I need a small cordless robot that cleans the floor of a flat-bottomed pool. You drop it in, it picks up the dirt, turns back by itself at the walls, and you lift it out. We sell online to people with pools up to 80 m² who won't pay for a wall climber. Retail is about $150, so it has to leave the factory at $45 or less, and we plan 30,000 a year. It goes out by courier in its own carton, so nothing should snap off when the box is thrown about. Most returns in this trade are water in the electronics, or owners who can't get the dirt out, so emptying must need no tools.

It should run 90 minutes on a charge, drawing no more than 35 W, and be IP68 at 3 m depth. The water can be 35 °C, chlorinated, and it will lie in the sun or a shed at 0 to 50 °C. It must hold back grit of 0.2 mm, not just leaves. People yank these out full of water, so allow for a 140 N pull where they hold it. No finger may reach anything that spins under power. Keep it under 3.5 kg, and within 380 mm across and 240 mm high for the carton. It has to charge from the charger we already stock: 12.6 V, 1.5 A, 5.5 x 2.1 mm plug.

Our factory and its suppliers do sheet metal, die casting, turning and milling, plastic and rubber moulding, extrusion, springs, cold heading, gear cutting, die cutting, welding, plating, circuit boards and final assembly. Cells, motors, bearings and seals come from the usual catalogues.

---

**What one run and one lift ask for**

The charger fixes three lithium cells in series. Three 21700 cells give 11.1 V and 5 Ah, or 55.5 Wh; at 35 W that is 95 minutes. There is no energy to spare for a second large consumer.

The hardest load comes at the pool's edge. The robot weighs 3.1 kg and can hold an estimated 4.9 litres of water, so a steady lift is 8 kg x 9.81 = 78 N. The brief's 140 N covers a snatch, and it runs from handle to turret, lid, latches and tub.

**One motor to suck and to drive**

Driven wheels with a separate pump would use little power: 3 N at 0.2 m/s is 0.6 W. But they need another geared motor and a second turning seal, and leaks are what comes back. Two fixed pumps, one for each direction, add a 225 g motor as well as a second gear, seal and impeller. The mass would still fit, but at $45 I won't pay for a second drive.

So one pump draws water through the filter and blows it out as a jet, which pushes the robot. The impeller has six radial vanes in a round chamber and pumps alike both ways. The casing around it, the jet head, is free to turn. Swirl drags it half a turn, until a tab meets a stop on the lid. Reversing the motor therefore reverses the robot, with no second actuator. The board's inertial sensor feels the wall.

At an estimated 75 l/min, the 27 x 20 mm nozzle gives about 2.35 m/s, and 1.25 kg/s x 2.35 m/s = 2.9 N. Only 3.5 W of the 23.6 W at the impeller leaves as jet. That is the price of a pump that runs both ways.

**Gearing the pump**

An impeller straight on a 7,500 rpm motor would be a third as wide for the same tip speed, about 12 mm. Through an eye that size 75 l/min would run at 11 m/s. An 18-tooth brass pinion and a 54-tooth acetal gear bring the speed down to 2,500 rpm for a 37 mm impeller. The motor's 0.035 N m becomes 0.105 N m before losses, against 0.09 N m needed. At the 0.17 N m peak the teeth carry 0.17 / 0.0189 = 9 N, little for the two 7 x 14 x 5 mm stainless bearings, 24 mm apart.

**Keeping it down and off its own track**

Two steel bars low in the tub weigh 0.94 kg. With foam under the lid they make the robot sink upright, by an estimated 7 N. Two wheels stand at the sides and one at each end, the end ones 0.5 mm higher. The jet, 148 mm up, tips the robot onto its leading end wheel with at most 2.9 x 0.148 = 0.43 N m; pitching over would take 7 x 0.121 = 0.85 N m.

Fixed wheels would retrace one line between two walls. A steering motor would need wires across a joint. Instead the owner sets the end forks by hand, in clicks of 2.5 degrees. Only the leading one steers, so one click bends a run to 121 mm / tan 2.5° = 2.8 m radius. Two staggered inlets, each 84 mm long, together sweep a strip 164 mm wide.

**Dry at 3 m, cool at 35 °C**

All electrics sit in one round PC-ABS housing under the lid. At 3 m the water presses with 0.029 MPa. Taken as a freely supported disc, its 3 mm floor sees 1.24 x 0.029 x 48.7² / 3² = 9.5 MPa away from the holes, where PC-ABS yields at roughly 50 MPa. Round the switch and socket only 1.85 mm is left under the O-ring seats; the stress there is still to be worked out. The pressure also pushes the O-ring joint shut. A magnetic coupling would avoid a turning seal, but its magnets cost more than a greased twin-lip seal on a hard-chromed track, so the price decides for the seal. The chrome isn't in the model yet, whose shaft is bare 316 steel; it must be added before release.

The motor's heat is the other problem. An aluminium heat sink leads it to the housing wall, which stands in a flooded well in the tub. The estimate in 35 °C water is 76 °C at the motor and 54 °C round the pack. Two 4 x 1 mm grooves in the filter's collar let the well's air out; without them the well would stay dry, and with it the water contacts that allow the pump to run.

**Getting the dirt out**

A top hatch with a basket loses: the pump and handle take the middle 158 mm of a 340 mm body, leaving a ring some 90 mm wide. So the whole top lifts off the tub after two latches are opened. The filter, 180 micron cloth on a PP frame, lies between the shells. Rubber flaps keep the dirt from falling back through the inlets. Two drains open by the water's weight in air, behind equally fine screens.

In a snatch each latch carries up to 70 N on two hooks. Each hook bears 35 N over 4.5 x 3.5 mm, or 2.2 MPa. The faces lean past centre, so the load pulls the latch shut. Four latches would hold the seam better but double the pieces and the owner's work. I keep two, and stiffen the shells with two ribs across the lid and four webs in the tub.

**Surviving the courier**

The latches lie 1.9 mm behind the lid's widest point, so a flat carton wall meets the rim first. The outlet flaps swing up to 169 degrees, so a knock from below folds them up instead of snapping them, and one from outside presses them onto their seats. The handle arches within the turret's dome and has no free end.

**Materials and tools**

At 30,000 a year moulding suits nearly every shaped piece. Shells, turret, handle, latches and outlet flaps are ASA, for sun. The jet head is shaded and can be ABS. PP serves for forks, hubs and the plate that turns on the lid's wet collar. Moulding asks for draft and even walls, mostly 2 to 2.5 mm, and pins for the hinge holes. The outlets run open to the turret's foot so that its core can form them.

Ballast is sawn bar, the heat sink sawn extrusion, and cloth and rubber sheet are die-cut. The shaft is turned and ground. Axles, at 120,000 a year, are cold-headed. Motor, pack, bearings, seals, switch, socket and screws are bought.

**Wires, assembly and service**

No wire crosses a joint. Keyed plugs join the board to pack, motor, switch, socket and water contacts, all inside the housing. Switch and socket are in its floor, reached through the tub's open well.

The shaft, gear and motor plate go under the housing cover. Board and pack go into the housing, which is closed with six screws and leak-tested through a port. The unit is screwed under the lid, then come jet head, turret and latches. The tub is built separately with ballast, inlets and wheels. For service the turret comes off with four screws from below, which bares the pump.

**Check against the brief**

- Size, 380 mm across and 240 mm high: met, 341 x 328 x 214 mm over the rim bead.
- Mass, 3.5 kg: met on the estimate of 3.1 kg.
- Power, 35 W: not shown in steady running at the pack's nominal voltage, where an estimated 3 A x 11.1 V = 33 W leaves only 5% and must be measured; missed on a full pack, at 3 A x 12.6 V = 38 W, until the board throttles the motor; missed for moments at the current limit, where 6 A draws 67 W. The board must cap the pack's power at 35 W; whether the motor still starts is to be tested.
- 90 minutes: to be tested. 95 to 100 minutes by sum leaves little for cells that age. With a tenth less capacity it is 86 to 90, so the board must then slow the pump; how well it still cleans has to be tried.
- 80 m²: to be tested. 0.164 m x an estimated 0.2 m/s x 5,400 s is 177 m² of swept strip, but the robot wanders and overlaps.
- Turning back at the walls: to be tested. The sensor has to tell a wall from a bump.
- IP68 at 3 m: to be tested.
- Water at 35 °C, storage at 0 to 50 °C: to be tested. The warm pack is the point to watch.
- Chlorinated water: to be tested, above all on the NBR shaft seal. The drains' nylon cloth, which chlorine attacks, must become polyester.
- Grit of 0.2 mm: met by the nominal sizes while it runs, 180 micron at the filter and both drains, with 0.15 mm of play at the filter's rim; how true that long rim moulds is to be tested. At rest the 1 mm air grooves under the collar stand open to fine dirt. A light rubber flap must close each on the tub's side, and the 0.5 mm gap between collar and well that they open into must be shut too; that air still lifts the flaps is to be tested.
- 140 N pull: strength to be tested, first in the handle's thin arch. Holding the dirt in is missed by estimate: the seam opens 8.5 mm at the ends for a moment, against 5.7 mm of overlap. A steady lift, brim full, opens it about 5 mm. The lid's tongue and the filter's ledge must go at least 3 mm deeper, to 8.7 mm of overlap, and about 2 mm further in, or the ledge cuts through the tub's slanting wall beside the latches; that costs some room for dirt. The 0.2 mm to spare is less than the estimate may err, so a full robot pulled with 140 N must first show how far the seam really opens.
- Fingers: met for a 12 mm test finger; not for a small child's, which at 5.6 mm fits both ways in. The nozzle's slots are about 8 mm wide; with the tub off, the way in under the lid is 7.5 mm high, and the pump stops in air. Four nozzle vanes instead of two leave (27 - 4 x 1.8) / 5 = 4 mm, and the way in needs bars as close; reach and lost thrust are to be tested.
- Emptying without tools: met. The webs keep a little water until the tub is tipped.
- Charger: met, with a 5.5 x 2.1 mm socket.
- Courier handling: to be tested.
- $45: not costed. Pieces, tools and assembly must be priced before release. The single brushed motor, the lip seal, the hand-set steering and the moulded shells serve it.

**To do next**

None of this is in the model that follows.

1. Finger guards: hold up its release.
2. Rim and groove flaps: hold it up too.
3. Chromed seal track and polyester drain cloth: hold it up too.
4. Costing: holds it up too.
5. Power cap: belongs in the board's program, and holds up only the sale.

design.py (build123d, millimetres) builds the pieces and their assembly, and ends with product, the parts list, where each made piece names the folder of its shop programs. Its other words: bodies: what moves as one, the first standing still; joins: how the copies of a body hold; joints: a tree, each at 0 in the pose drawn; after: joints that move first; holds_by: the pair that keeps a setting, or hand, or load; stops: copies that meet at the end of a range; couples: gears, screws, belts and cables; followers: pushed along until they touch; rolls: how it runs on the floor; cables: drawn only; order: each copy with the way it comes from, and how far; show: about six seconds of the product at work; comes_out: pulls right out; along: threaded on before the wire is fixed; limbs: a latch, tab or flap that bends as part of its piece; yearly: how many are made in a year; spec: the ratings, loads, sizes and flows of such a product; drives: what moves each axis. Part 1 of 3:

FILE: design.py
"""Cordless robotic pool cleaner: one pump lifts the dirt into a filtered tub, and its jet drives the robot along X."""

import math
from functools import cache

from build123d import *


# Pieces on the pump's axis share the robot's heights; the others stand round their own hinge or seat.
WALL, THIN, DRAFT = 2.5, 2, 1

# Body: an oval plan, parted along a saddle that is high at the ends and low at the latches.
BODY_A, BODY_B = 170, 164
SEAM_Z, CROWN_R, CROWN_Y, FLANK_R = 94, 680, 80, 250
FLOOR_Z, FLOOR_R = 15, 96
# Rows of the skins: half length, height at the ends, height at the sides.
BOWL = [(169.8, 91, 61), (163.5, 77, 52.5), (156, 61, 44), (146, 44, 34), (134, 29.5, 25.3), (117, 19.5, 18.3), (FLOOR_R, FLOOR_Z, FLOOR_Z)]
LID_Z, LID_FLAT_R, LID_LIP = 124, 79, 1.3
LID_BAND = (166, 101.5, 74.5)
LID_STEPS = [(155, 107.5, 84.5), (144, 112, 92.5), (134, 115.3, 98.5), (125, 117.8, 103.8), (116, 119.8, 108.3), (107, 121.4, 112.3), (98, 122.6, 116)]
RISER_W, RISER_END, RISER_SIDE = 3, 0.3, 1.4
BEAD_OUT, BEAD_H, SEAM_GAP = 0.5, 3.6, (1.3, 0.9)  # the bead round the tub's rim, and the depth and height of the groove over it

# Turret: a dome, pierced across by the hand opening, whose edge is bevelled all round.
TURRET_Z, TURRET_R = 125, 79
HANDLE_Z = 181  # the hollow handle is parted from the turret here
DOME = [(75, 158.5), (72.8, 170), (69.5, 179), (63, 188.5), (55, 196), (45.5, 202), (32, 208), (16, 212.2), (0, 213.5)]
# Rows of the opening, from its top to the deck: its throat (x, z), the bevel's inner edge and its outer edge (x, y, z).
OPENING = [
    ((0, 205), (0, 14, 208), (0, 11, 212.8)),
    ((17, 203.8), (20, 14.5, 206.3), (22, 11.5, 210.3)),
    ((32, 199.8), (38, 16.5, 200.5), (41, 14, 203.7)),
    ((42, 193.3), (51, 19.5, 192.5), (55.3, 18, 194.3)),
    ((47.5, 186.3), (58.5, 23, 184), (63, 22.5, 185)),
    ((49.5, 180), (61.5, 27, 176.5), (66, 28, 175)),
    ((47, 176), (60.5, 32.5, 170.5), (65.3, 35, 166.5)),
    ((40, 174.4), (54.5, 41, 167.8), (59.5, 45, 161.3)),
    ((29, 173.7), (42, 53.5, 167.1), (46, 59, 159.2)),
    ((15, 173.5), (23, 64, 167), (25, 70.7, 158.6)),
    ((0, 173.5), (0, 68, 167), (0, 75, 158.5)),
]
OPENING_Z = 188
GRIP_LINES, GRIP_LINE_R, GRIP_LINE_DEPTH = (-5.5, 0, 5.5), 94, 0.6
GRIP_ROOM = ((21.5, HANDLE_Z), (9.3, 211))  # half width and height of the handle's hollow
GRIP_GATES = (51.2, 66.8)  # of the grip insert and the handle, over a pocket in the turret
HANDLE_SCREWS = [(x, y) for x in (-58, 58) for y in (-7.5, 7.5)]

# Outlets: a spout at each end of the turret, shut by a hanging flap.
SPOUT = ((81.6, 22, TURRET_Z), (77, 19.5, 170))  # its face, half width and height, at foot and top
SPOUT_BLEND, SPOUT_CORNER = [(3.3, 3.5, 0.5), (5.6, 6.4, 2), (7.3, 8.3, 4.5), (9.6, 10.6, 8.5)], 2.5  # behind its face at foot and top, and how much wider
FLAP_X, FLAP_Z, FLAP_BLOWN, FLAP_SWING = 73.8, 175, 70, 169  # the jet lifts a flap so far; a hand, until it meets the handle
EYE_R, LUG_T, LUG_PLAY, FLAP_LUG_Y = 2.6, 3, 0.3, 15
PIN_D, PIN_TIGHT, PIN_LOOSE = 2, 1.99, 2.2  # each pin is knurled to 2.15 where it sits tight, and is drawn plain

# Rim: the lid's tongue enters the tub and holds the filter on a ledge; all are flat behind the latches
TONGUE_A, TONGUE_H, RIM_PLAY, FLAT_Y = 165.9, 2.7, 0.4, 150
FILTER_T, MESH_T, FILTER_RIM, SPOKES, SPOKE_W, SPOKE_RIB, HOOP_R = 3, 0.3, 9, 8, 5, 6, 110
LEDGE, FILTER_PLAY = -TONGUE_H - FILTER_T, 0.15  # the lid lands on the seam alone; suction lifts the filter against the tongue

LATCH_Y, LATCH_Z, LATCH_W, LATCH_CORNER, LATCH_SWING = 156.8, 57.6, 49, 11, 65
LATCH_FACE = [(5.3, 4.4), (3.8, -0.2), (1.5, -5.2), (0.2, -10.7), (0, -14.2), (0, -25.2)]  # from the hinge
LATCH_EAR_X, LATCH_EYE_R = 18, 2.3  # each ear of a latch hangs between two lugs of the lid
# Hooks and bars overlap by 3.5, on faces that lean 5 degrees past centre: the tub's weight pulls the latch shut
HOOK_X, CATCH_R, CATCH_ANGLES, PAST_CENTRE = (11.2, 16), 21, (25, 37), 0.4
SNAP_X, SNAP_T, BARB, KEEPER = (1.7, 10), 1.15, 0.85, (-12.3, -17)  # two tongues, 12 long, snap behind the keeper's corner
# A leaf of the lid bears on a cam of the latch, and flips it shut, or open from half its swing on
CAM_T, CAM_NOSE, LEAF_Y, LEAF = 2.2, 0.8, 4, (22, 1.3)

# Wheels: locked forks under the latches, and at the ends steering forks that are set by hand.
# The jet tips the robot onto its leading end wheel, which alone steers: one click bends that run to a radius of 2.8 m, two to 1.4 m.
SIDE_Y, SIDE_R = 127.5, 19
END_X, END_R, STEER = 121, 22, 20
END_LIFT = 0.5  # of the end wheels, when the robot is level
FORK_T, FORK_GAP, FORK_W, FORK_L, FORK_CLEAR, CHEEK_R, CHEEK_DROP = 3, 21, 28, 27, 2.3, 12, 8.5
SIDE_SEAT, END_SEAT = (2 * r + lift + FORK_CLEAR + FORK_T for r, lift in ((SIDE_R, 0), (END_R, END_LIFT)))
AXLE_D, AXLE_L, AXLE_HOLE, TREAD, TYRE_W, CAP_D = 4.9, 30, 5, 4.5, 19.4, 10
AXLE_KNURL_D, AXLE_KNURL_L, HUB_PLAY = 5.15, 3, 0.2  # in its straight bore a wheel yaws 0.6 degrees at most
CLICK_STEP, CLICK_R, CLICK_H, FINGER = 2.5, 21.5, 0.35, (5, 1.5)  # a finger of each end fork clicks into a scale of notches
PEG_D, PEG_H, KEY_D, KEY_X, BRAKE_CORD = 9, 16, 3, 11, 2
# The screw clamps a side fork; on an end fork it squeezes an O-ring by a fifth, whose 0.2 N m keep the setting
SIDE_SOCKET_H, END_SOCKET_H = PEG_H + 0.2, PEG_H - 0.8 * BRAKE_CORD
SIDE_WELL, END_WELL_D, END_WELL_X = (44, 38), 45, END_X - 2

# The tub's floor
# The inlets are staggered, and together sweep a strip 164 wide; their lips bring the flow over the floor to 0.5 m/s.
INLET_X, INLET_Y, INLET_Z, THROAT, THROAT_X = 64.5, 40, 30, (12.5, 84), 14.5
LIP_Z, LIP_WALL, LIP_FLANGE, HUMP_X, HUMP = 5, 1.2, 1.5, 8.5, (29, 91)
INLET_SCREWS, RUBBER_T, INLET_SWING = (-34, 0, 34), 1, 50
SPACER_D, STRIP_Z = 5, LIP_FLANGE + 0.8 * RUBBER_T  # the strip is screwed down onto spacers, and squeezes the rubber by a fifth
DRAIN_X, DRAIN_Y, DRAIN_Z, VALVE_D, STEM_D, GRILLE = 78, -48, 20.5, 36, 4.4, (11.5, 7)
SCREEN_R, SCREEN_Z, SCREEN_SKIRT = 21, 6.5, 2  # cloth as fine as the filter's covers each drain
BALLAST, BALLAST_Y, BALLAST_Z, POCKET_PLAY, POCKET_H = (100, 30, 20), 82, 21, 0.6, 21.5  # each bar lies dry under a welded cover
WELL_R, WELL_Z, COLLAR_Z = 54.2, 89.5, 92
GASKET = (108, 116, 4)  # soft foam between the filter's collar and the housing's flange, squeezed by a quarter

# The full tub hangs on the two latches alone: webs across the tub and ribs across the lid keep the seam from gaping at the ends
WEB_Z, WEB_RISE, WEB_TURN, HORN_ROOM = 62, 24, 10, 3  # the webs dip beside the ballast's covers, for the welding horn
RIB_X, RIB_H, RIB = 64, 29.5, [(35, 95.5, 1.5), (68, 95.5, 1.1), (FLAT_Y, 71.5, 1.1)]  # along a rib's lower edge: y, height, thickness
AIR_X, AIR_D = 70, 4  # a hole under the turret lets out the air behind each rib

# Floats under the lid: with the ballast they make it sink upright
FLOAT, FLOAT_X, FLOAT_Z = (56, 120), 110, 98.5

# Sealed unit
CAN_Z, CAN_R, CAN_WALL, FLANGE_Z, JOINT_Z, FLANGE_R, COVER_FLANGE, COVER_Z = 22, 53, 3, 95, 99.5, 60.5, 4.2, 114
EAR_R, EAR_ANGLES, HANGER_ANGLES = 63, range(30, 360, 60), (30, 150, 270)
RING_BORE, RING_CORD, GROOVE_W, GROOVE_H = 110, 2.5, 3.3, 1.9  # O-ring 110 x 2.5
PLATE_Z, PLATE_T, PLATE_R, PLATE_SCREW_R, PLATE_ANGLES = 94, 3, 45.8, 39, (70, 180, 290)
DOWEL_D, DOWEL_Y, DOWEL_PLAY = 3, 26, 0.04  # two pegs of the cover set the gear plate, one in a hole and one in a slot
# Stainless bearings 687 on k5 seats, 24 apart: the upper one locates the shaft, the lower one floats. Shaft seal 6 x 12 x 5.
BEARING_BORE, BEARING_D, BEARING_W, LOWER_BEARING_Z, UPPER_BEARING_Z, SEAL_D, SEAL_W = 7, 14, 5, 95, 119, 12, 5
SEAL_Z = UPPER_BEARING_Z + BEARING_W + THIN
# The heat sink leads 6 of the motor's 8.5 W into the wall: in water of 35 C the motor reaches 76 C, and the air round the pack 54 C.
SINK_R, SINK_T, SINK_L, SINK_ARC, COLLAR_ARC = 48.75, 2, 50, 140, 250
PACK, PACK_X, PAD, PAD_Y = (23, 72, 65), -8.7, (14, 20, 6), 22
BOARD, BOARD_CORNER, BOARD_X, GUIDE_H, JAW_H, JAW_MOUTH = (60, 68, 1.6), 1, -27, 30, 4.5, 6.4
# JST sockets: pitch, pin, hole, the body's reach to each side of the pins, its height, and that with the plug in
SERIES = {"XH": (2.5, 0.64, 0.95, (-2.35, 3.4), 7, 9.8), "PH": (2, 0.5, 0.75, (-1.7, 2.8), 6, 8)}
SOCKETS = {"J1": ("Pack", "XH", 5, 19, 54), "J2": ("Motor", "XH", 4, -19, 54), "J3": ("Charger", "XH", 2, 22, 36), "J4": ("Switch", "PH", 2, -23, 36), "J5": ("Water", "PH", 3, -19, 21)}
PORT_X, PORT_Y, PORT_D, PORT_HEAD_D, NOSE_D = 15, 31, 12, 17.5, 11  # M12 x 0.75 panel switch and socket
CONTACT_X, CONTACT_Y, CONTACT_D, CONTACT_SEAT = -39, 15, 4, (6.4, 0.8)  # M4 screws on O-rings 4 x 1
PIPE_X, PIPE_D, LAMP_H = -34, 4, 9
STRAP_L, STRAP_T, ANCHOR_D = 33, 1.5, 6  # the socket's cap hangs on a strap
VENT_X, VENT_D = 33, 8  # the port for the leak test; its plug blows out at about 1 bar if a cell vents
FOOT_R, FOOT_H, FOOT_ARC = 47.5, 7.5, 50  # three feet keep switch and cap off the ground when the top is set down
INSIDE_Z = CAN_Z + CAN_WALL

# Drive: a 550 motor at 7,500 rpm, geared 3 to 1
MODULE, PINION_TEETH, GEAR_TEETH, BACKLASH = 0.7, 18, 54, 0.08
MOTOR_X = MODULE * (PINION_TEETH + GEAR_TEETH) / 2 + 0.1  # with room for the gear to swell when warm
MOTOR_D, MOTOR_L, MOTOR_PILOT, MOTOR_SHAFT, MOTOR_HOLES = 36, 57, 13, 3.175, 25
TEETH_Z, TEETH_W, PINION_W, PINION_BORE, PINION_LEAD = 100.5, 6, 7, 3.15, 0.3
# The shaft steps down from bearing to seal to impeller, so that neither the bearing nor the flat touches the seal's track or lip.
SHAFT_D, TRACK_D, GEAR_SEAT_D, KNURL_D, BAR_D, SHAFT_FLAT, SHAFT_CHAMFER = 5, 6, 8, 8.2, 9, 1.7, 0.25
KNURL, TRACK, LEAD_IN = (100.5, 106.5), (125.5, 133), 15  # heights; the cone that leads the lip onto its track
GEAR_TOP = 107.5
THREAD_D, THREAD_PITCH, RELIEF, SHAFT_TOP = 3, 0.5, (2.2, 1), 160.2

# Pump: at 2,500 rpm and 0.09 N m it drives 75 litres a minute through the nozzle, which give 2.4 m/s and 3 N of thrust
COLLAR_R, SHOULDER_Z, VOLUTE_Z, VOLUTE_R, SWIVEL_PLAY = 19, 131, 138, 34, 0.4
NOZZLE_W, NOZZLE_H, NOZZLE_X, JET_SCREW_R, JET_ANGLES = 27, 20, 58.5, 41, (90, 180, 270)
GUARD_X, GUARD_L, GUARD_T, GUARD_Y = 44, 12, 1.8, 4.8  # two vanes in the nozzle keep a finger from the impeller
PIVOT_D, PIVOT_Z, STOP_R, STOP_T = 14, 168, 52, 3
SOCKET_Z = VOLUTE_Z + NOZZLE_H + THIN + 0.5
IMPELLER_D, VANES, HUB_Z, DISC_Z = 37, 6, 143, 152
POST_R, POST_Z, POST_ANGLES = 67, 150, (60, 120, 240, 300)

# Thread-forming screws 2.9 in A4 stainless
PILOT, CLEAR, BOSS, WASHER_T = 2.4, 3.2, 6.5, 1


def turned(profile):
    """A solid of revolution about Z, from its (radius, height) outline."""
    return Solid.revolve(Face(Wire.make_polygon([(r, 0, z) for r, z in profile])), 360, Axis.Z)


def post(d, z0, z1, draft=DRAFT):
    """A round post or hole that is d across at z0 and narrows toward z1."""
    return turned([(0, z0), (d / 2, z0), (d / 2 - abs(z1 - z0) * math.tan(math.radians(draft)), z1), (0, z1)])


def block(x, y, z0, z1, corner=0.0, draft=DRAFT):
    """A rib, pad or pocket that is x by y at z0 and narrows toward z1."""
    way = math.copysign(1, z1 - z0)
    base = Face.make_rect(x, y, Plane((0, 0, z0), x_dir=(1, 0, 0), z_dir=(0, 0, way)))
    base = base.fillet_2d(corner, base.vertices()) if corner else base
    return Solid.extrude_taper(base, (0, 0, z1 - z0), draft) if draft else Solid.extrude(base, (0, 0, z1 - z0))


def pilot(z0, z1):
    """The hole for a thread-forming screw that enters at z0, with its lead-in."""
    lead, taper = z0 + math.copysign(0.5, z1 - z0), abs(z1 - z0) * math.tan(math.radians(0.55))
    return turned([(0, z0), (PILOT / 2 + 0.35, z0), (PILOT / 2, lead), (PILOT / 2 - taper, z1), (0, z1)])


def across(points, x0, x1):
    """A (y, z) outline drawn out from x0 to x1."""
    return Solid.extrude(Face(Wire.make_polygon([(x0, y, z) for y, z in points])), (x1 - x0, 0, 0))


def along(points, y0, y1):
    """An (x, z) outline drawn out from y0 to y1."""
    return Solid.extrude(Face(Wire.make_polygon([(x, y0, z) for x, z in points])), (0, y1 - y0, 0))


def arc_wall(r0, r1, z0, z1, angle, draft=DRAFT):
    """A curved rib about Z, centred on +X, that is r0 to r1 at z0 and narrows toward z1."""
    lean = abs(z1 - z0) * math.tan(math.radians(draft))
    reach = 2 * r1 * math.tan(math.radians(angle / 2))
    wedge = Solid.make_loft([Wire.make_polygon([(back, 0, z), (2 * r1 + back, -reach, z), (2 * r1 + back, reach, z)]) for back, z in ((0, z0), (3 * lean, z1))], True)
    return turned([(r0, z0), (r1, z0), (r1 - lean, z1), (r0 + lean, z1)]) & wedge


def circle_of(radius, angles):
    return [Rot(0, 0, angle) * Pos(radius, 0, 0) for angle in angles]


def both(place=Pos()):
    """A place and its twin, half a turn round the robot."""
    return [place, Rot(0, 0, 180) * place]


def drop(y):
    """How far the seam lies below its crown at y: a wide arc, then a tighter one on each flank."""
    y, bend = abs(y), math.asin(CROWN_Y / CROWN_R)
    if y <= CROWN_Y:
        return CROWN_R - math.sqrt(CROWN_R**2 - y**2)
    return CROWN_R - (CROWN_R - FLANK_R) * math.cos(bend) - math.sqrt(FLANK_R**2 - (y - (CROWN_R - FLANK_R) * math.sin(bend)) ** 2)


def below_seam(lift=0.0, reach=215):
    """All that lies under the seam's saddle, raised by lift."""
    at = lambda y: (-reach, y, SEAM_Z + lift - drop(y))
    arcs = [Edge.make_three_point_arc(at(a), at((a + b) / 2), at(b)) for a, b in ((-reach, -CROWN_Y), (-CROWN_Y, CROWN_Y), (CROWN_Y, reach))]
    base = Wire.make_polygon([at(reach), (-reach, reach, -60), (-reach, -reach, -60), at(-reach)], close=False)
    return Solid.extrude(Face(Wire(arcs + base.edges())), (2 * reach, 0, 0))


def half_width(a):
    """The plan is round at the turret and oval at the rim."""
    return a - (BODY_A - BODY_B) * max(a - LID_FLAT_R, 0) / (BODY_A - LID_FLAT_R)


def closed_curve(points):
    return Wire([Edge.make_spline([Vector(p) for p in points], periodic=True, parameters=list(range(len(points) + 1)))])


def ring(a, z_end, z_side=None, count=24):
    """A closed line round the body that dips with the saddle."""
    dip = 0 if z_side is None else (z_end - z_side) / drop(BODY_B)
    turns = [math.radians(187 + 360 * k / count) for k in range(count)]
    return closed_curve([(a * math.cos(t), half_width(a) * math.sin(t), z_end - dip * drop(BODY_B * math.sin(t))) for t in turns])


def skinned(*runs):
    """A solid through runs of closed lines, smooth within a run and creased between runs; the first and last line are flat."""
    faces = [Face(runs[0][0]), Face(runs[-1][-1])] + [face for run in runs for face in Shell.make_loft(run, len(run) == 2).faces()]
    return Solid(Shell(faces)).fix()


def creased(lines):
    return [list(pair) for pair in zip(lines, lines[1:])]


def inward(rows, wall):
    """Rows of a skin, moved toward the inside of the body by wall."""
    moved = []
    for k, (a, z_end, z_side) in enumerate(rows):
        before, after = rows[max(k - 1, 0)], rows[min(k + 1, len(rows) - 1)]
        end, side = (math.atan2(after[i] - before[i], before[0] - after[0]) for i in (1, 2))
        step = wall * abs(math.sin((end + side) / 2))
        sink = [math.copysign(wall / math.cos(slope) - step * abs(math.tan(slope)), slope) for slope in (end, side)]
        moved.append((a - step, z_end - sink[0], z_side - sink[1]))
    return moved


@cache
def bowl(wall=0.0):
    """The tub's outer shape, or the same less a wall; it runs on past the seam."""
    rows = inward(BOWL, wall)[:-1] + [(FLOOR_R, FLOOR_Z + wall, FLOOR_Z + wall)]
    lines = [ring(*row) for row in rows]
    return skinned([ring(rows[0][0] + 0.5, SEAM_Z + 10), lines[0]], lines)


@cache
def lid_skin():
    """The lid's outer shape: a lip and an edge band, then steps that fade toward the ends; it runs on below the seam."""
    rows = [(BODY_A + 1, 40, 40), (BODY_A, SEAM_Z + LID_LIP, SEAM_Z + LID_LIP - drop(BODY_B)), LID_BAND]
    for outer, (a, z_end, z_side) in zip([LID_BAND] + LID_STEPS, LID_STEPS):
        share = RISER_W / (outer[0] - a)
        rows += [(a + RISER_W, z_end - (z_end - outer[1]) * share - RISER_END, z_side - (z_side - outer[2]) * share - RISER_SIDE), (a, z_end, z_side)]
    return skinned(*creased([ring(*row) for row in rows + [(LID_FLAT_R, LID_Z, LID_Z)]]))


@cache
def dome(wall=0.0):
    """The turret before its opening is cut, or the same less a wall."""
    points = [Vector(r, 0, z) for r, z in DOME]
    ways = [(points[min(k + 1, len(points) - 1)] - points[max(k - 1, 0)]).normalized() for k in range(len(points) - 1)] + [Vector(-1, 0, 0)]
    points = [p + Vector(-way.Z, 0, way.X) * wall for p, way in zip(points, ways)]
    lean = (points[0] - Vector(TURRET_R - wall, 0, TURRET_Z)).normalized()
    foot = Vector(TURRET_R - wall, 0, TURRET_Z) - lean * (2 * wall)
    crown = Edge.make_spline(points, tangents=[lean, ways[-1]])
    rest = Wire.make_polygon([points[-1], (0, 0, foot.Z), foot, points[0]], close=False)
    return Solid.revolve(Face(Wire([crown, *rest.edges()])), 360, Axis.Z).rotate(Axis.Z, 180)


def round_opening(half):
    """A closed line round the hand opening, from its half at +X."""
    return closed_curve((half + [(-x, y, z) for x, y, z in half[-2:0:-1]])[len(half) - 1 :] + half[: len(half) - 1])


def opening_line(share, side, out=0.0):
    """A line of the opening's wall, at a share of the way from its throat to the bevel, moved into the plastic by out."""
    half = [Vector(x + (edge[0] - x) * share**2, side * edge[1] * share, z + (edge[2] - z) * share**2) for (x, z), edge, _ in OPENING]
    near = [Vector(-half[1].X, 0, half[1].Z), *half, Vector(-half[-2].X, 0, half[-2].Z)]
    outward = [Vector(a.Z - b.Z, 0, b.X - a.X).normalized() for a, b in zip(near, near[2:])]
    return [tuple(p + n * out) for p, n in zip(half, outward)]


def bevel_line(share, side):
    return [(a[0] + (b[0] - a[0]) * share, side * (a[1] + (b[1] - a[1]) * share), a[2] + (b[2] - a[2]) * share) for _, a, b in OPENING]


@cache
def opening(wall=0.0):
    """The hand opening with its bevels; with a wall, the same tunnel that much wider and without them."""
    tunnel = [opening_line(abs(share), math.copysign(1, share), wall) for share in (-1, -0.5, 0, 0.5, 1)]
    ends = []
    for side, edge in ((-1, tunnel[0]), (1, tunnel[-1])):
        lines = [edge] if wall else [edge, bevel_line(1.8, side)]
        ends.append(lines + [[(x * 1.2, side * 110, OPENING_Z + (z - OPENING_Z) * 1.2) for x, _, z in lines[-1]]])
    runs = [*creased(ends[0][::-1]), tunnel, *creased(ends[1])]
    return skinned(*[[round_opening(line) for line in run] for run in runs])


@cache
def turret_skin():
    return dome() - opening()


def oval(a, low=5, high=SEAM_Z + 16):
    """An upright wall round the rim, a from the centre at the seam's middle height, with draft toward the floor."""
    lean = lambda z: (z - SEAM_Z + drop(BODY_B) / 2) * math.tan(math.radians(0.6))
    return Solid.make_loft([Wire.make_ellipse(a + lean(z), half_width(a) + lean(z), Plane.XY.offset(z)).rotate(Axis.Z, 180) for z in (low, high)], True)


def saddle_slab(low, high):
    return below_seam(high) - below_seam(low, 216)


# ---- Tub and what is fixed to it

SIDE_FORKS = both(Pos(0, SIDE_Y, SIDE_SEAT))
END_FORKS = both(Pos(END_X, 0, END_SEAT))
INLETS = both(Pos(INLET_X, INLET_Y, INLET_Z))
DRAINS = both(Pos(DRAIN_X, DRAIN_Y, DRAIN_Z))
WEIGHTS = both(Pos(0, BALLAST_Y, BALLAST_Z))
LATCHES = both(Pos(0, LATCH_Y, LATCH_Z))
CLICKS = round(STEER / CLICK_STEP)


def click_tooth(height, length):
    """From an end fork's seat: the ridge on its finger, or a notch for it."""
    return across([(-height, 0), (0, height), (height, 0)], -CLICK_R - length / 2, length / 2 - CLICK_R)


def tub_hollows(wall=0.0):
    """What is sunk into the tub from outside, grown by a wall: central well, wheel wells, latch bays, inlet humps and drain seats."""
    low, grow = FLOOR_Z - 5, 2 * wall
    well = turned([(0, low), (WELL_R + 1.2 + wall, low), (WELL_R + wall, WELL_Z), (WELL_R + wall - 0.3, WELL_Z + 20), (0, WELL_Z + 20)])
    side = Pos(0, FLAT_Y - WALL - SIDE_WELL[1] / 2) * block(SIDE_WELL[0] + grow + 1, SIDE_WELL[1] + grow + 1, low, SIDE_SEAT + wall, 7 + wall)
    bay = Pos(0, FLAT_Y + 14.5) * block(LATCH_W + 4 + grow, 30 + grow, low, SEAM_Z - 15, 1.5 + wall, 0.7)
    end = Pos(END_WELL_X) * post(END_WELL_D + 1.4 + grow, low, END_SEAT + wall)
    hump = Pos(INLET_X + HUMP_X, INLET_Y) * block(HUMP[0] + grow + 0.6, HUMP[1] + grow + 0.6, low, INLET_Z - WALL + wall, 3 + wall)
    drain = Pos(DRAIN_X, DRAIN_Y) * post(VALVE_D + 4 + grow, low, DRAIN_Z + wall, 3)
    return [well] + [place * hollow for hollow in (side, bay, end, hump, drain) for place in both()]


def swung(angle, r):
    """The point r from a latch's pins, so many degrees inward from straight below them."""
    return -r * math.sin(math.radians(angle)), -r * math.cos(math.radians(angle))


def catch_bars():
    """From a latch's hinge: the two bars that it hooks under, and between them the keeper for its tongues."""
    outer, inner, top = swung(CATCH_ANGLES[0], CATCH_R), swung(CATCH_ANGLES[1], CATCH_R - PAST_CENTRE), SIDE_SEAT + 1 - LATCH_Z
    x0, x1, wall = HOOK_X[0] - 0.5, HOOK_X[1] + 1.5, FLAT_Y - 1 - LATCH_Y
    bar = across([inner, outer, (outer[0] + 0.4, outer[1] + 0.2), (wall, KEEPER[1]), (wall, top), (inner[0] - 0.1, top)], -x1, x1)
    keeper = across([KEEPER, (wall, KEEPER[1]), (wall, top), (KEEPER[0] - 0.1, top)], -x0 - 0.2, x0 + 0.2)
    return [keeper] + [bar & Pos(side * (x0 + x1) / 2) * block(x1 - x0 + 0.2, 60, top, -CATCH_R) for side in (-1, 1)]


def pocket_size(wall=0.0):
    return [size + 2 * (POCKET_PLAY + wall) for size in BALLAST[:2]]


def tub_webs():
    """Each end wall of a pocket runs on as a web to the tub's side and, at a slant, to the central well; it rises toward both."""
    thick, low, end, turn = THIN + 0.1, BALLAST_Z + POCKET_H, FLAT_Y - WALL / 2, math.radians(WEB_TURN)
    length, width = pocket_size(thick)
    near, far = (BALLAST_Y + side * (width / 2 + HORN_ROOM) for side in (-1, 1))
    knee = BALLAST_Y - (width - thick) / 2
    face = lambda x, y: [(x - y * math.tan(turn), 0), (x, y), (x, BODY_B)]
    mitre = thick / 2 * math.tan(turn / 2)
    with BuildPart() as webs:
        with BuildSketch(Plane.XY.offset(BALLAST_Z - 8)):
            Polygon(*face(length / 2, knee - mitre), *face(length / 2 - thick, knee + mitre)[::-1], align=None)
        extrude(amount=WEB_Z, taper=0.6)
        add(across([(0, 0), (end, 0), (end, WEB_Z), (far + WEB_RISE, WEB_Z), (far, low), (near, low), (near - WEB_RISE, WEB_Z), (0, WEB_Z)], 0, BODY_A), mode=Mode.INTERSECT)
        add(tub_hollows(WALL / 2)[0], mode=Mode.SUBTRACT)
        mirror(about=Plane.XZ)
        mirror(about=Plane.YZ)
    return webs.solids()


@cache
def make_tub():
    with BuildPart() as room:
        add(bowl(WALL) & oval(TONGUE_A - 2))
        with Locations(both(Pos(0, FLAT_Y - WALL / 2))):
            add(block(130, WALL + 0.5, 30, SEAM_Z - 20, draft=0.5), mode=Mode.SUBTRACT)
        add(oval(TONGUE_A + RIM_PLAY) - below_seam(LEDGE))
        add(tub_hollows(WALL), mode=Mode.SUBTRACT)
    with BuildPart() as tub:
        add([bowl() & below_seam(), oval(BODY_A + BEAD_OUT) & saddle_slab(-BEAD_H, -SEAM_GAP[1] / 2)])
        add(saddle_slab(-SEAM_GAP[1], 1) - oval(BODY_A - SEAM_GAP[0]), mode=Mode.SUBTRACT)
        add(tub_hollows(), mode=Mode.SUBTRACT)
        add(room.part, mode=Mode.SUBTRACT)
        add([place * bar for place in LATCHES for bar in catch_bars()])
        add(post(2 * WELL_R + 20, WELL_Z, SEAM_Z + 5, 0), mode=Mode.SUBTRACT)
        add(block(LATCH_W + 20, 2 * FLAT_Y + 2, 50, SEAM_Z - 15, draft=0) - below_seam(LEDGE) - block(100, 270, 40, SEAM_Z, draft=0), mode=Mode.SUBTRACT)
        # Sockets for the forks' pegs: the side forks are clamped and keyed, the end forks turn as far as a slot lets them.
        for forks, height in ((SIDE_FORKS, SIDE_SOCKET_H), (END_FORKS, END_SOCKET_H)):
            with Locations(forks):
                add(post(PEG_D + 5.4, 1, height))
                add(turned([(0, 0), (PEG_D / 2 + 0.8, 0), (PEG_D / 2 + 0.25, 0.6), (PEG_D / 2 + 0.05, PEG_H + 1), (0, PEG_H + 1)]), mode=Mode.SUBTRACT)
        with Locations([place * Pos(-KEY_X) for place in SIDE_FORKS]):
            add(post(KEY_D + 0.3, -1, WALL + 1, 0), mode=Mode.SUBTRACT)
        with BuildSketch(Plane.XY.offset(END_SEAT - 1)):
            with Locations(both(Pos(END_X))):
                SlotArc(Edge.make_circle(KEY_X, start_angle=180 - STEER + 0.8, end_angle=180 + STEER - 0.8), KEY_D + 0.3)
        extrude(amount=WALL + 2, mode=Mode.SUBTRACT)
        with Locations([place * Rot(0, 0, k * CLICK_STEP) for place in END_FORKS for k in range(-CLICKS, CLICKS + 1)]):
            add(click_tooth(CLICK_H + 0.05, 3), mode=Mode.SUBTRACT)
        # Inlets, and bosses for the strips that clamp their lips and flaps
        with Locations([place * Pos(THROAT_X) for place in INLETS]):
            add(block(*[size + 2 * LIP_WALL + 0.8 for size in THROAT], -WALL - 1, 1, 2 + LIP_WALL, 0), mode=Mode.SUBTRACT)
        with Locations([place * Pos(0, y) for place in INLETS for y in INLET_SCREWS]):
            add([post(BOSS - 0.5, -1, -8), post(SPACER_D, 0, STRIP_Z)])
            add(pilot(STRIP_Z, -6.5), mode=Mode.SUBTRACT)
        # Drain grilles, each with a rim for its screen
        with Locations(DRAINS):
            add(turned([(SCREEN_R - THIN - 0.1, WALL), (SCREEN_R, WALL), (SCREEN_R - 0.1, SCREEN_Z - 0.4), (SCREEN_R - 0.5, SCREEN_Z), (SCREEN_R - THIN, SCREEN_Z)]))
            add(post(STEM_D + 0.1, -1, WALL + 1, 0), mode=Mode.SUBTRACT)
            with PolarLocations(GRILLE[0], 8):
                add(post(GRILLE[1], -1, WALL + 1, 0), mode=Mode.SUBTRACT)
        # Pockets for the ballast, which lies on two ribs
        walls = block(*pocket_size(THIN + 0.1), -8, POCKET_H, 2.5, 0.6) - block(*pocket_size(), POCKET_H, -8, 0.6, 0.6)
        ribs = [Pos(x) * block(1.9, BALLAST[1] + 3, -8, 0) for x in (-35, 35)]
        add([place * (walls + ribs) & bowl(1) for place in WEIGHTS])
        add([web & bowl(1) for web in tub_webs()])
    return tub.part


def make_ballast():
    with BuildPart() as ballast:
        Box(*BALLAST, align=(Align.CENTER, Align.CENTER, Align.MIN))
    return ballast.part


def make_ballast_cover():  # its spigot enters the pocket and bears on the bar; its energy director isn't drawn
    spigot = pocket_size(-0.15)
    with BuildPart() as cover:
        add([block(*pocket_size(THIN), POCKET_H, POCKET_H + THIN, 2.5), block(*spigot, POCKET_H, BALLAST[2], 1, 10)])
        add(block(spigot[0] - 4, spigot[1] - 4, BALLAST[2], POCKET_H, 1), mode=Mode.SUBTRACT)
    return cover.part


def inlet_outline():
    """The plan of an inlet's flap and of its lip's flange, with holes for the spacers."""
    with BuildSketch() as outline:
        with Locations((9.4, 0)):
            RectangleRounded(31, THROAT[1] + 10, 4)
        with Locations([(0, y) for y in INLET_SCREWS]):
            Circle(SPACER_D / 2 + 0.1, mode=Mode.SUBTRACT)
    return outline.sketch


def make_inlet_flap():  # 0.5 kPa lifts it 11 off its seat
    with BuildPart() as flap:
        extrude(inlet_outline(), RUBBER_T)
    return flap.part


def make_inlet_lip():  # a soft throat, whose long sides run on as two scrapers that bend over leaves and stones
    foot, belly, outside = LIP_Z - INLET_Z, FLOOR_Z - INLET_Z, [size + 2 * LIP_WALL for size in THROAT]
    with BuildPart() as lip:
        extrude(inlet_outline(), LIP_FLANGE)
        with Locations((THROAT_X, 0)):
            add(block(outside[0] + 0.6, outside[1] + 0.6, 0, foot, 2 + LIP_WALL, 0.7))
            # A bead snaps under the tub's floor.
            add(block(outside[0] + 1.4, outside[1] - 10, -WALL, -WALL - 2, draft=14))
            add(block(THROAT[0] + 0.5, THROAT[1] + 0.5, LIP_FLANGE, foot, 2, 0.55), mode=Mode.SUBTRACT)
            add(block(THROAT[0] - 1, 2 * THROAT[1], foot, belly, draft=3), mode=Mode.SUBTRACT)
    return lip.part


def make_clamp_strip():
    with BuildPart() as strip:
        with BuildSketch():
            RectangleRounded(7, THROAT[1] + 6, 2)
        extrude(amount=WALL, taper=3)
        with Locations([(0, y) for y in INLET_SCREWS]):
            Hole(CLEAR / 2)
    return strip.part


def make_drain_valve():  # an umbrella that suction holds shut, and the water's weight opens in air
    stem = STEM_D / 2
    with BuildPart() as valve:
        with BuildSketch(Plane.XZ):
            Polygon((0, -1.8), (4, -1.8), (VALVE_D / 2, -0.7), (VALVE_D / 2, 0), (stem, 0), (stem, WALL), (stem + 0.6, WALL), (stem + 0.6, WALL + 0.6), (1.2, WALL + 3.3), (0, WALL + 3.3), align=None)
        revolve(axis=Axis.Z)
    return valve.part


def make_drain_mesh():
    with BuildPart() as mesh:
        with BuildSketch(Plane.XY.offset(THIN - MESH_T)):
            Circle(SCREEN_R)
        extrude(amount=MESH_T)
    return mesh.part


def make_drain_screen():  # a ring with a cross, moulded onto its cloth and welded to the drain's rim
    inner, outer = SCREEN_R - THIN - 0.5, SCREEN_R + 1.8
    with BuildPart() as screen:
        add(turned([(inner, 0), (SCREEN_R + 0.05, 0), (SCREEN_R + 0.25, -SCREEN_SKIRT), (outer, -SCREEN_SKIRT), (outer - 0.1, THIN), (inner - 0.05, THIN)]))
        with PolarLocations(0, 2, angular_range=180):
            add(block(2 * SCREEN_R - 2, 1.8, THIN, 0))
        add(make_drain_mesh(), mode=Mode.SUBTRACT)
    return screen.part


def fork(radius):
    """A wheel fork, hung from the middle of its seat."""
    axle, gap = -radius - FORK_CLEAR - FORK_T, FORK_GAP / 2
    low, centre = axle - CHEEK_DROP - 1, axle - CHEEK_DROP + CHEEK_R
    with BuildPart() as part:
        with BuildSketch(Plane.XZ):
            with BuildLine():
                Polyline((-CHEEK_R, centre), (-FORK_L / 2, 0), (FORK_L / 2, 0), (CHEEK_R, centre))
                ThreePointArc((CHEEK_R, centre), (0, axle - CHEEK_DROP), (-CHEEK_R, centre))
            make_face()
        extrude(amount=FORK_W, both=True)
        with BuildSketch(Plane.YZ):
            Polygon((-FORK_W / 2, 0), (0.4 - FORK_W / 2, low), (-gap - 0.2, low), (0.2 - gap, -FORK_T - 1), (1.2 - gap, -FORK_T), (0, -FORK_T), (0, 0), align=None)
            mirror(about=Plane.YZ)
        extrude(amount=FORK_W, both=True, mode=Mode.INTERSECT)
        add(turned([(0, 0), (PEG_D / 2, 0), (PEG_D / 2 - 0.15, PEG_H - 0.5), (PEG_D / 2 - 0.6, PEG_H), (0, PEG_H)]))
        add([pilot(PEG_H, PEG_H - 9.5), post(4.5, -FORK_T, 4)], mode=Mode.SUBTRACT)
        with Locations((-KEY_X, 0)):
            add(turned([(0, 0), (KEY_D / 2, 0), (KEY_D / 2, WALL), (KEY_D / 2 - 0.5, WALL + 1), (0, WALL + 1)]))
        with Locations(Pos(0, 0, axle) * Rot(90, 0, 0)):
            Hole(AXLE_HOLE / 2)
    return part.part


def make_side_fork():
    return fork(SIDE_R)


def make_steering_fork():
    with BuildPart() as part:
        add(fork(END_R))
        with Locations((-CLICK_R / 2 - FORK_L / 4, 0)):
            add(block(CLICK_R - FORK_L / 2 + 3, FINGER[0], 0, -FINGER[1], 0.8))
        add(click_tooth(CLICK_H, 2))
    return part.part


def mirrored(half):
    return half + [(r, -z) for r, z in half[::-1] if z]


def hub_rim(radius):
    """Half the rim of a wheel of that radius, with the rib that keys its tyre."""
    r = radius - TREAD
    return [(r + 1, 0), (r + 0.9, 1), (r, 1), (r - 0.15, TYRE_W / 2)]


def hub(radius):
    bore, end, r, web = (AXLE_D + HUB_PLAY) / 2, FORK_GAP / 2 - 0.4, radius - TREAD, 1.2
    half = hub_rim(radius) + [(r - 1.9, TYRE_W / 2), (r - 2.1, web), (bore + 2.2, web), (bore + 2, end), (bore + 0.4, end), (bore, end - 0.4), (bore, 0)]
    with BuildPart() as part:
        with BuildSketch(Plane.XZ) as section:
            Polygon(*mirrored(half)[::-1], align=None)
            fillet(section.vertices().filter_by(lambda v: math.isclose(abs(v.Y), web)), 0.8)
        revolve(axis=Axis.Z)
    return part.part


def make_side_hub():
    return hub(SIDE_R)


def make_end_hub():
    return hub(END_R)


def tyre(radius):
    """A crowned tread with a rib round its middle."""
    edge, rim, shoulder = TYRE_W / 2, hub_rim(radius), radius - TREAD + 1
    with BuildPart() as part:
        with BuildSketch(Plane.XZ):
            with BuildLine():
                Polyline(*rim, (shoulder, edge))
                RadiusArc((shoulder, edge), (radius - 0.7, 1.9), 12)
                Polyline((radius - 0.7, 1.9), (radius - 0.05, 1.3), (radius, 0), rim[0])
            make_face()
            mirror(about=Plane.XZ)
        revolve(axis=Axis.Z)
    return part.part


def make_side_tyre():
    return tyre(SIDE_R)


def make_end_tyre():
    return tyre(END_R)


AXLE_SHANK = [(0, -AXLE_L), (AXLE_D / 2 - 0.4, -AXLE_L), (AXLE_D / 2, 0.7 - AXLE_L), (AXLE_D / 2, -AXLE_KNURL_L), (AXLE_KNURL_D / 2, 0.3 - AXLE_KNURL_L), (AXLE_KNURL_D / 2, 0)]
AXLE_HEAD = [(CAP_D / 2 - 0.2, 0), (CAP_D / 2, 0.3), (CAP_D / 2, 1.3), (CAP_D / 2 - 0.7, 2), (0, 2.2)]


def make_axle():  # the knurl under its head bites into one cheek of the fork
    with BuildPart() as axle:
        with BuildSketch(Plane.XZ):
            Polygon(*AXLE_SHANK, *AXLE_HEAD, align=None)
        revolve(axis=Axis.Z)
    return axle.part


# ---- Filter

MESH_INSET, MESH_HOLE_R, COLLAR_OUT = 5, 62.5, WELL_R + 5.4
BLEED_W, BLEED_H = 4, 1  # two grooves under the collar let the well's air out, so that water reaches the contacts and cools the housing


def filter_plan(inset):
    """The filter's outline, less an inset."""
    with BuildSketch() as plan:
        Ellipse(TONGUE_A - 0.2 - inset, half_width(TONGUE_A) - 0.2 - inset)
        Rectangle(2 * BODY_A, 2 * (FLAT_Y - 0.3 - inset), mode=Mode.INTERSECT)
    return plan.sketch


def make_filter_mesh():
    with BuildPart() as mesh:
        extrude(filter_plan(MESH_INSET), SEAM_Z)
        Hole(MESH_HOLE_R)
        add(saddle_slab(LEDGE, LEDGE + MESH_T), mode=Mode.INTERSECT)
    return mesh.part


@cache
def make_filter_frame():
    with BuildSketch() as windows:
        add(filter_plan(FILTER_RIM))
        Circle(HOOP_R + SPOKE_W / 2, mode=Mode.SUBTRACT)
        Circle(HOOP_R - SPOKE_W / 2)
        Circle(MESH_HOLE_R + 4, mode=Mode.SUBTRACT)
        with PolarLocations(BODY_A / 2, SPOKES):
            Rectangle(BODY_A, SPOKE_W, mode=Mode.SUBTRACT)
        fillet(windows.vertices().filter_by(lambda v: abs(v.Y) < FLAT_Y - FILTER_RIM - 1), 3)
    low, inner = SEAM_Z + LEDGE - drop(COLLAR_OUT) - 0.5, WELL_R + WALL + 0.5
    # Ribs on the spokes bear the pump's suction when the mesh is clogged.
    with BuildPart() as ribs:
        with PolarLocations(EAR_R + 6 + BODY_A / 2, SPOKES):
            add(block(BODY_A, 2.6, 60, SEAM_Z + SPOKE_RIB, draft=0.6))
        extrude(filter_plan(MESH_INSET), SEAM_Z + SPOKE_RIB, mode=Mode.INTERSECT)
        add(saddle_slab(-TONGUE_H - 1, SPOKE_RIB - TONGUE_H), mode=Mode.INTERSECT)
    with BuildPart() as frame:
        extrude(filter_plan(0), SEAM_Z)
        extrude(windows.sketch, SEAM_Z, mode=Mode.SUBTRACT)
        Hole(COLLAR_OUT - 1)
        add(saddle_slab(LEDGE, -TONGUE_H), mode=Mode.INTERSECT)
        add(make_filter_mesh(), mode=Mode.SUBTRACT)
        add(ribs.part)
        # The collar lies on the tub's well, under the housing's gasket.
        add(turned([(CAN_R + 0.6, WELL_Z), (inner, WELL_Z), (inner + 0.15, low), (COLLAR_OUT - 0.1, low), (COLLAR_OUT, SEAM_Z + LEDGE), (COLLAR_OUT - 0.15, COLLAR_Z), (CAN_R + 1.1, COLLAR_Z), (CAN_R + 0.6, COLLAR_Z - 0.6)]))
        # The air's grooves cross the well's rim, and leave through the collar's skirt under the mesh.
        add([block(2 * (inner + BLEED_H), BLEED_W, low - 1, WELL_Z + BLEED_H), block(2 * COLLAR_OUT + 2, BLEED_W, low - 1, SEAM_Z + LEDGE - MESH_T)], mode=Mode.SUBTRACT)
    return frame.part


def make_collar_gasket():
    with BuildPart() as gasket:
        with BuildSketch():
            Circle(GASKET[1] / 2)
            Circle(GASKET[0] / 2, mode=Mode.SUBTRACT)
        extrude(amount=GASKET[2])
    return gasket.part


# ---- Lid and latches

LUG_HEEL = SEAM_Z - drop(FLAT_Y) - LATCH_Z
LUG_NOTCH = [(-1.2, LATCH_EYE_R), (-2.85, 4.4), (-1.75, 6.75), (-0.5, 7.4), (1.5, 7.2)]


@cache
def lid_room(wall=WALL):
    """The room under the lid; it runs on below the seam."""
    a = TONGUE_A - 2.4 + (WALL - wall) / 2
    steps = inward([LID_BAND] + [(a, z_end - RISER_END / 2, z_side - RISER_SIDE / 2) for a, z_end, z_side in LID_STEPS] + [(LID_FLAT_R, LID_Z, LID_Z)], wall)
    lines = [ring(a, LID_BAND[1] + 0.9 - wall, LID_BAND[2] + 1.9 - wall)] + [ring(*row) for row in steps[1:-1]] + [ring(LID_FLAT_R, LID_Z - wall)]
    return skinned([ring(a + 0.8, 40), lines[0]], lines[:-1], lines[-2:])


def latch_lug():
    """One of the lugs under the lid's edge, from the hinge: an eye on a neck that the latch's top swings up to."""
    r, back = LATCH_EYE_R, FLAT_Y - LATCH_Y + 0.3
    with BuildPart() as lug:
        with BuildSketch(Plane.YZ):
            Polygon((back - 1.5, LUG_HEEL - 1), (back, LUG_HEEL - 1), (back + 0.3, 0), (-3.3, -r), (0, -r), (0, r), *LUG_NOTCH, (2, 10), (1.5, 16.8), (-3.5, 20.5), (back - 1.5, 24), align=None)
            Circle(r)
            Circle(PIN_LOOSE / 2, mode=Mode.SUBTRACT)
        extrude(amount=LUG_T, both=True)
        add(block(LUG_T + 0.4, 30, 25, -r - 1, draft=0.55), mode=Mode.INTERSECT)
    return lug.part


def latch_leaf():
    """From the hinge: the leaf that hangs from the lid's roof, behind the latch's cam."""
    (width, thick), top, tip = LEAF, 25, -3.5
    lean = math.tan(math.radians(0.55))
    return Pos(0, -LEAF_Y - thick / 2 - 0.06) * block(width, thick + 2 * lean * (top - tip), top, tip, draft=0.55)


def lid_rib():
    """A rib across the lid, between the sealed unit and a float; its lower edge clears the filter, and it runs on above the roof."""
    lean = RIB_H * math.tan(math.radians(0.55))
    section = lambda y, z, t: Wire.make_polygon([(-t / 2, y, z), (t / 2, y, z), (t / 2 + lean, y, z + RIB_H), (-t / 2 - lean, y, z + RIB_H)])
    return Solid.make_loft([section(-y, z, t) for y, z, t in RIB[::-1]] + [section(*row) for row in RIB], True)


@cache
def make_lid():
    with BuildPart() as room:
        add(lid_room())
        with Locations(both(Pos(0, FLAT_Y - 1.4))):
            add(block(130, 2.4, SEAM_Z, 50, draft=0.6), mode=Mode.SUBTRACT)
    with BuildPart() as lid:
        add(lid_skin() - below_seam())
        add(oval(TONGUE_A) & block(2 * BODY_A, 2 * FLAT_Y - 1, 50, SEAM_Z + 5, draft=0) & saddle_slab(FILTER_PLAY - TONGUE_H, 0))
        add(room.part, mode=Mode.SUBTRACT)
        with Locations([place * Pos(x + side * (LUG_T + LUG_PLAY)) for place in LATCHES for x in (-LATCH_EAR_X, LATCH_EAR_X) for side in (-1, 1)]):
            add(latch_lug())
        add([place * latch_leaf() & lid_room(WALL / 2) for place in LATCHES])
        add([place * lid_rib() & lid_room(WALL / 2) for place in both(Pos(RIB_X))])
        # The pump's funnel, with the shoulder and collar that the jet head turns on
        under, eye = LID_Z - WALL, COLLAR_R - 2.3
        add(turned([(0, under), (34, under), (34, LID_Z), (24, SHOULDER_Z), (COLLAR_R + 0.05, SHOULDER_Z), (COLLAR_R - 0.05, VOLUTE_Z - 1), (COLLAR_R - 0.6, VOLUTE_Z - 0.4), (0, VOLUTE_Z - 0.4)]))
        add(turned([(0, under), (33, under), (23, SHOULDER_Z - WALL), (eye + 1.7, SHOULDER_Z - WALL), (eye + 0.2, SHOULDER_Z - 1), (eye, VOLUTE_Z), (0, VOLUTE_Z)]), mode=Mode.SUBTRACT)
        with Locations([(x, -STOP_T) for x in (-STOP_R, STOP_R)]):
            add([block(9, STOP_T, LID_Z, SHOULDER_Z + 3, 0.8), Pos(0, -STOP_T) * block(1.5, 2 * STOP_T, LID_Z, SHOULDER_Z)])
        # Hollow posts for the turret's screws, and holes for those that carry the sealed unit
        with Locations(circle_of(POST_R, POST_ANGLES)):
            add(post(11, LID_Z, POST_Z, 0.8))
            add([post(7, under, POST_Z - WALL, 0.8), post(CLEAR, under, POST_Z, 0)], mode=Mode.SUBTRACT)
        with Locations(circle_of(EAR_R, HANGER_ANGLES)):
            add(post(CLEAR, under, LID_Z, 0), mode=Mode.SUBTRACT)
        with Locations(both(Pos(AIR_X))):
            add(post(AIR_D, under, LID_Z, 0), mode=Mode.SUBTRACT)
    return lid.part


def make_float():
    with BuildPart() as foam:
        with Locations((FLOAT_X, 0)):
            add(block(*FLOAT, FLOAT_Z, LID_Z, 15, 3))
        add(lid_room(), mode=Mode.INTERSECT)
    return foam.part


def latch_plate(behind, before=0.0):
    """The latch's flared plate in section, from before its face to behind it."""
    face, back = ([Vector(0, y + shift, z) for y, z in LATCH_FACE] for shift in (before, -behind))
    edges = [Edge.make_spline(line[:-1], tangents=[line[1] - line[0], (0, 0, -1)]) for line in (face, back)]
    edges += [Edge.make_line(face[0], back[0]), *Wire.make_polygon([face[-2], face[-1], back[-1], back[-2]], close=False).edges()]
    return Face(Wire(edges))


def latch_strip(outline, x0, x1):
    """A (y, z) outline that stands on the latch's back from x0 to x1, with draft, and its twin."""
    return [across(outline, -x1 - 1, x1 + 1) & Pos(side * (x0 + x1) / 2) * Rot(90, 0, 0) * block(x1 - x0, 60, -4, 16, draft=0.6) for side in (-1, 1)]

@cache
def make_latch():
    foot, back, wall = LATCH_FACE[-1][1], -WALL, FLAT_Y - LATCH_Y
    with BuildPart() as ear:
        with BuildSketch(Plane.YZ):
            Circle(LATCH_EYE_R + 0.1)
            Polygon((0, LATCH_EYE_R + 0.1), (-0.3, -LATCH_EYE_R), (0.8, -5), (3.8, LATCH_EYE_R + 0.3), align=None)
            Circle(PIN_TIGHT / 2, mode=Mode.SUBTRACT)
        extrude(amount=LUG_T, both=True)
        add(Rot(90, 0, 0) * block(LUG_T + 0.1, 20, -4, 4, draft=0.6), mode=Mode.INTERSECT)
    with BuildPart() as cam:
        # Its nose points straight at the leaf half way through the swing; its heel stops the shut latch on the tub's wall.
        rise = math.radians(LATCH_SWING / 2)
        nose = (CAM_NOSE - LEAF_Y, (LEAF_Y - CAM_NOSE) * math.tan(rise))
        with BuildSketch(Plane.YZ):
            with Locations(nose):
                Circle(CAM_NOSE)
            Polygon((3.4, nose[1] + CAM_NOSE + 0.2), (nose[0], nose[1] + CAM_NOSE), (nose[0] - 0.5, nose[1] - 0.6), (1.5, -3), align=None)
            Polygon((0, -7), (wall, -11.5), (wall, -13.5), (-1, -14), align=None)
        extrude(amount=CAM_T, both=True)
        add(Rot(90, 0, 0) * block(CAM_T, 40, -4, 8, draft=0.6), mode=Mode.INTERSECT)
    with BuildPart() as latch:
        extrude(latch_plate(WALL), LATCH_W / 2, both=True)
        fillet(latch.edges().filter_by(Axis.Y).group_by(Axis.Z)[0], LATCH_CORNER)
        # Two ears, with room for a lug on each side
        for x in (-LATCH_EAR_X, LATCH_EAR_X):
            with Locations(Plane.YZ.offset(x)):
                Cylinder(LATCH_EYE_R + 0.25, 3 * LUG_T + 4 * LUG_PLAY, mode=Mode.SUBTRACT)
            add(Pos(x) * ear.part)
        add(cam.part)
        # Two stiff hooks carry the tub; their tips just clear its bars.
        tip = CATCH_R + 0.1
        face = [swung(CATCH_ANGLES[0] - 3, tip + PAST_CENTRE), swung(CATCH_ANGLES[1] - 2, tip), swung(CATCH_ANGLES[1] + 2.5, tip + 1.2), swung(CATCH_ANGLES[1], tip + 2.8)]
        add(latch_strip([(-1, -17.5), (back, -18), (back - 1.5, -19.8), *face, (-7, foot + 1.5), (-1, foot + 0.6)], *HOOK_X))
        # Two tongues, rounded into the plate, spring their barbs past the keeper.
        (y, z), root, crest = KEEPER, foot + 1.9, math.hypot(*KEEPER) - BARB
        heel, deep = z - 1.1, SNAP_T / math.cos(math.atan2(z - 1.1 - root, back - y))
        barb = [(y + 0.6, heel - 0.3), (y, heel + 0.3), *[(y - out, -math.sqrt(crest**2 - (y - out) ** 2)) for out in (0.2, 0.7)], (y - 1.7, z + 1.3), (y - 1.7, heel + 0.9 - deep)]
        add(latch_strip([(-1, root + 0.8), (back, root + 0.8), (back - 0.3, root + 0.4), (back - 0.8, root + 0.43), *barb, (back, root - deep), (-1, root - deep - 0.3)], *SNAP_X))
        # The raised arrow
        with BuildSketch(Plane.XZ.offset(0.1)):
            with Locations((0, -11.8), (0, -14.2)):
                Rectangle(9.5, 1.1)
            Polygon((-5, -16), (0, -20.5), (5, -16), align=None)
        extrude(amount=-0.6)
    return latch.part


# ---- Turret, handle and outlet flaps

FLAPS = both(Pos(FLAP_X, 0, FLAP_Z))


def spout_x(z):
    (x0, _, z0), (x1, _, z1) = SPOUT
    return x0 + (x1 - x0) * (z - z0) / (z1 - z0)


def spout():
    """An outlet's outside, which blends from its face into the turret; it ends level with the turret's foot."""
    (x0, w0, z0), (x1, w1, z1) = SPOUT
    outlines = []
    for foot, top, flare in [(0, 0, 0), *SPOUT_BLEND]:
        high = Vector(x1 - top, w1 + flare, z1)
        low = high + (Vector(x0 - foot, w0 + flare, z0) - high) * 1.1
        face = Face(Wire.make_polygon([(low.X, -low.Y, low.Z), low, high, (high.X, -high.Y, high.Z)]))
        outlines.append(face.fillet_2d(SPOUT_CORNER + 0.8 * flare, face.vertices().group_by(Axis.Z)[-1]).outer_wire())
    return Solid.make_loft(outlines).split(Plane.XY.offset(z0), Keep.TOP)


def turret_room(wall=WALL):
    """The room inside the turret: under the bevel and the deck, and up into the handle's feet."""
    (_, _, (_, r0, z0)), (_, (_, r1, z1), _) = OPENING[-1], OPENING[-1]
    slope, top = (z1 - z0) / (r0 - r1), HANDLE_Z - wall
    height = lambda r: z0 + (r0 - r) * slope - wall * math.hypot(1, slope)
    bevel = turned([(0, 110), (85, 110), (85, height(85)), (r0 - (top - height(r0)) / slope, top), (0, top)])
    foot = [(y - wall, z - wall / 2) for y, z in ((47, 155), (30.3, 171.5), (26.7, 177))] + [(26.5 - wall, top)]
    return (dome(wall) & (bevel + across(foot + [(-y, z) for y, z in foot[::-1]], -85, 85))) - opening(wall)


@cache
def make_turret():
    (_, w0, z0), (_, w1, z1) = SPOUT
    with BuildPart() as room:
        add(turret_room())
        with Locations(circle_of(POST_R, POST_ANGLES)):
            add(post(BOSS + 0.6, POST_Z + 20, POST_Z), mode=Mode.SUBTRACT)
        add(post(PIVOT_D + 5, HANDLE_Z, SOCKET_Z), mode=Mode.SUBTRACT)
    with BuildPart() as turret:
        add(turret_skin())
        split(bisect_by=Plane.XY.offset(HANDLE_Z), keep=Keep.BOTTOM)
        with Locations(both()):
            add(spout())
        with BuildSketch(*[Plane.XZ.offset(y) for y in (-FLAP_LUG_Y, FLAP_LUG_Y)]):
            with Locations((FLAP_X, FLAP_Z)):
                Circle(EYE_R)
                Polygon((-9, EYE_R + 0.4), (-9, z1 - FLAP_Z - 1), (EYE_R + 0.15, z1 - FLAP_Z - 1), (EYE_R, 0), (0, EYE_R), align=None)
                Circle(PIN_LOOSE / 2, mode=Mode.SUBTRACT)
            mirror(about=Plane.YZ)
        extrude(amount=LUG_T / 2, both=True)
        add(room.part, mode=Mode.SUBTRACT)
        with Locations(both()):
            add(across([(3.5 - w0, z0 - 1), (w0 - 3.5, z0 - 1), (w1 - 3.2, z1 - 3.5), (3.2 - w1, z1 - 3.5)], 66, 90), mode=Mode.SUBTRACT)
        # The socket for the jet head's pivot
        bore = PIVOT_D / 2 + 0.3
        add(turned([(0, SOCKET_Z), (bore + 0.8, SOCKET_Z), (bore + 0.1, SOCKET_Z + 1), (bore - 0.05, PIVOT_Z + 2.5), (0, PIVOT_Z + 2.5)]), mode=Mode.SUBTRACT)
        with Locations(circle_of(POST_R, POST_ANGLES)):
            add(pilot(POST_Z, POST_Z + 11.5), mode=Mode.SUBTRACT)
        with Locations(HANDLE_SCREWS):
            add(post(CLEAR, HANDLE_Z - WALL, HANDLE_Z, 0), mode=Mode.SUBTRACT)
        with Locations(both(Pos(sum(GRIP_GATES) / 2))):
            add(block(GRIP_GATES[1] - GRIP_GATES[0] + 1.8, 4, HANDLE_Z, HANDLE_Z - 0.8, 1, 3), mode=Mode.SUBTRACT)
    return turret.part


def under_grip_seam(share=0.12):
    """All that lies under the seam between the handle and its grip insert, which follows the bevel's inner edge."""
    return Solid.extrude(Face(round_opening([(x, -120, z) for x, _, z in bevel_line(share, 1)])), (0, 240, 0))


def grip_wedge(wall=WALL):
    (y0, z0), (y1, z1) = GRIP_ROOM
    at = lambda z: y0 + (y1 - y0) * (z - z0) / (z1 - z0) + WALL - wall
    return across([(-at(170), 170), (at(170), 170), (at(220), 220), (-at(220), 220)], -90, 90)


def grip_room(wall=WALL):
    return dome(wall) & grip_wedge(wall)


def arch():
    return turret_skin() & block(200, 100, HANDLE_Z, 230, draft=0)


@cache
def make_handle():
    crown = DOME[-1][1]
    with BuildPart() as handle:
        add(arch())
        add([under_grip_seam(), grip_room()], mode=Mode.SUBTRACT)
        add([Pos(x, y) * post(BOSS, HANDLE_Z + 18, HANDLE_Z) & dome(1) for x, y in HANDLE_SCREWS])
        # A rib under each of its lines stiffens the arch
        add([(Pos(0, y) * block(96, 1.6, crown, HANDLE_Z + 6, draft=0.55) & dome(1.5)) - opening(WALL + 0.2) for y in GRIP_LINES])
        with Locations(HANDLE_SCREWS):
            add(pilot(HANDLE_Z, HANDLE_Z + 7.8), mode=Mode.SUBTRACT)
        # Three lines along the top, which run out toward the feet
        line = turned([(GRIP_LINE_R, 0), (GRIP_LINE_R + 1.5, -2.2), (GRIP_LINE_R + 1.5, 2.2)])
        with Locations([Pos(0, y, crown - GRIP_LINE_DEPTH - y**2 / 170 - GRIP_LINE_R) * Rot(90, 0, 0) for y in GRIP_LINES]):
            add(line, mode=Mode.SUBTRACT)
    return handle.part


@cache
def make_grip_insert():
    x, y = HANDLE_SCREWS[-1]
    with BuildPart() as insert:
        add(arch() & under_grip_seam())
        add(grip_room() - opening(WALL), mode=Mode.SUBTRACT)
        # Ribs between the handle's bosses keep it in line
        ribs = [place * Pos(x - 5, side * (y - BOSS / 2 - 0.8)) * block(10, 1.4, HANDLE_Z, HANDLE_Z + 4) for place in both() for side in (-1, 1)]
        add([rib - opening(1) for rib in ribs])
    return insert.part
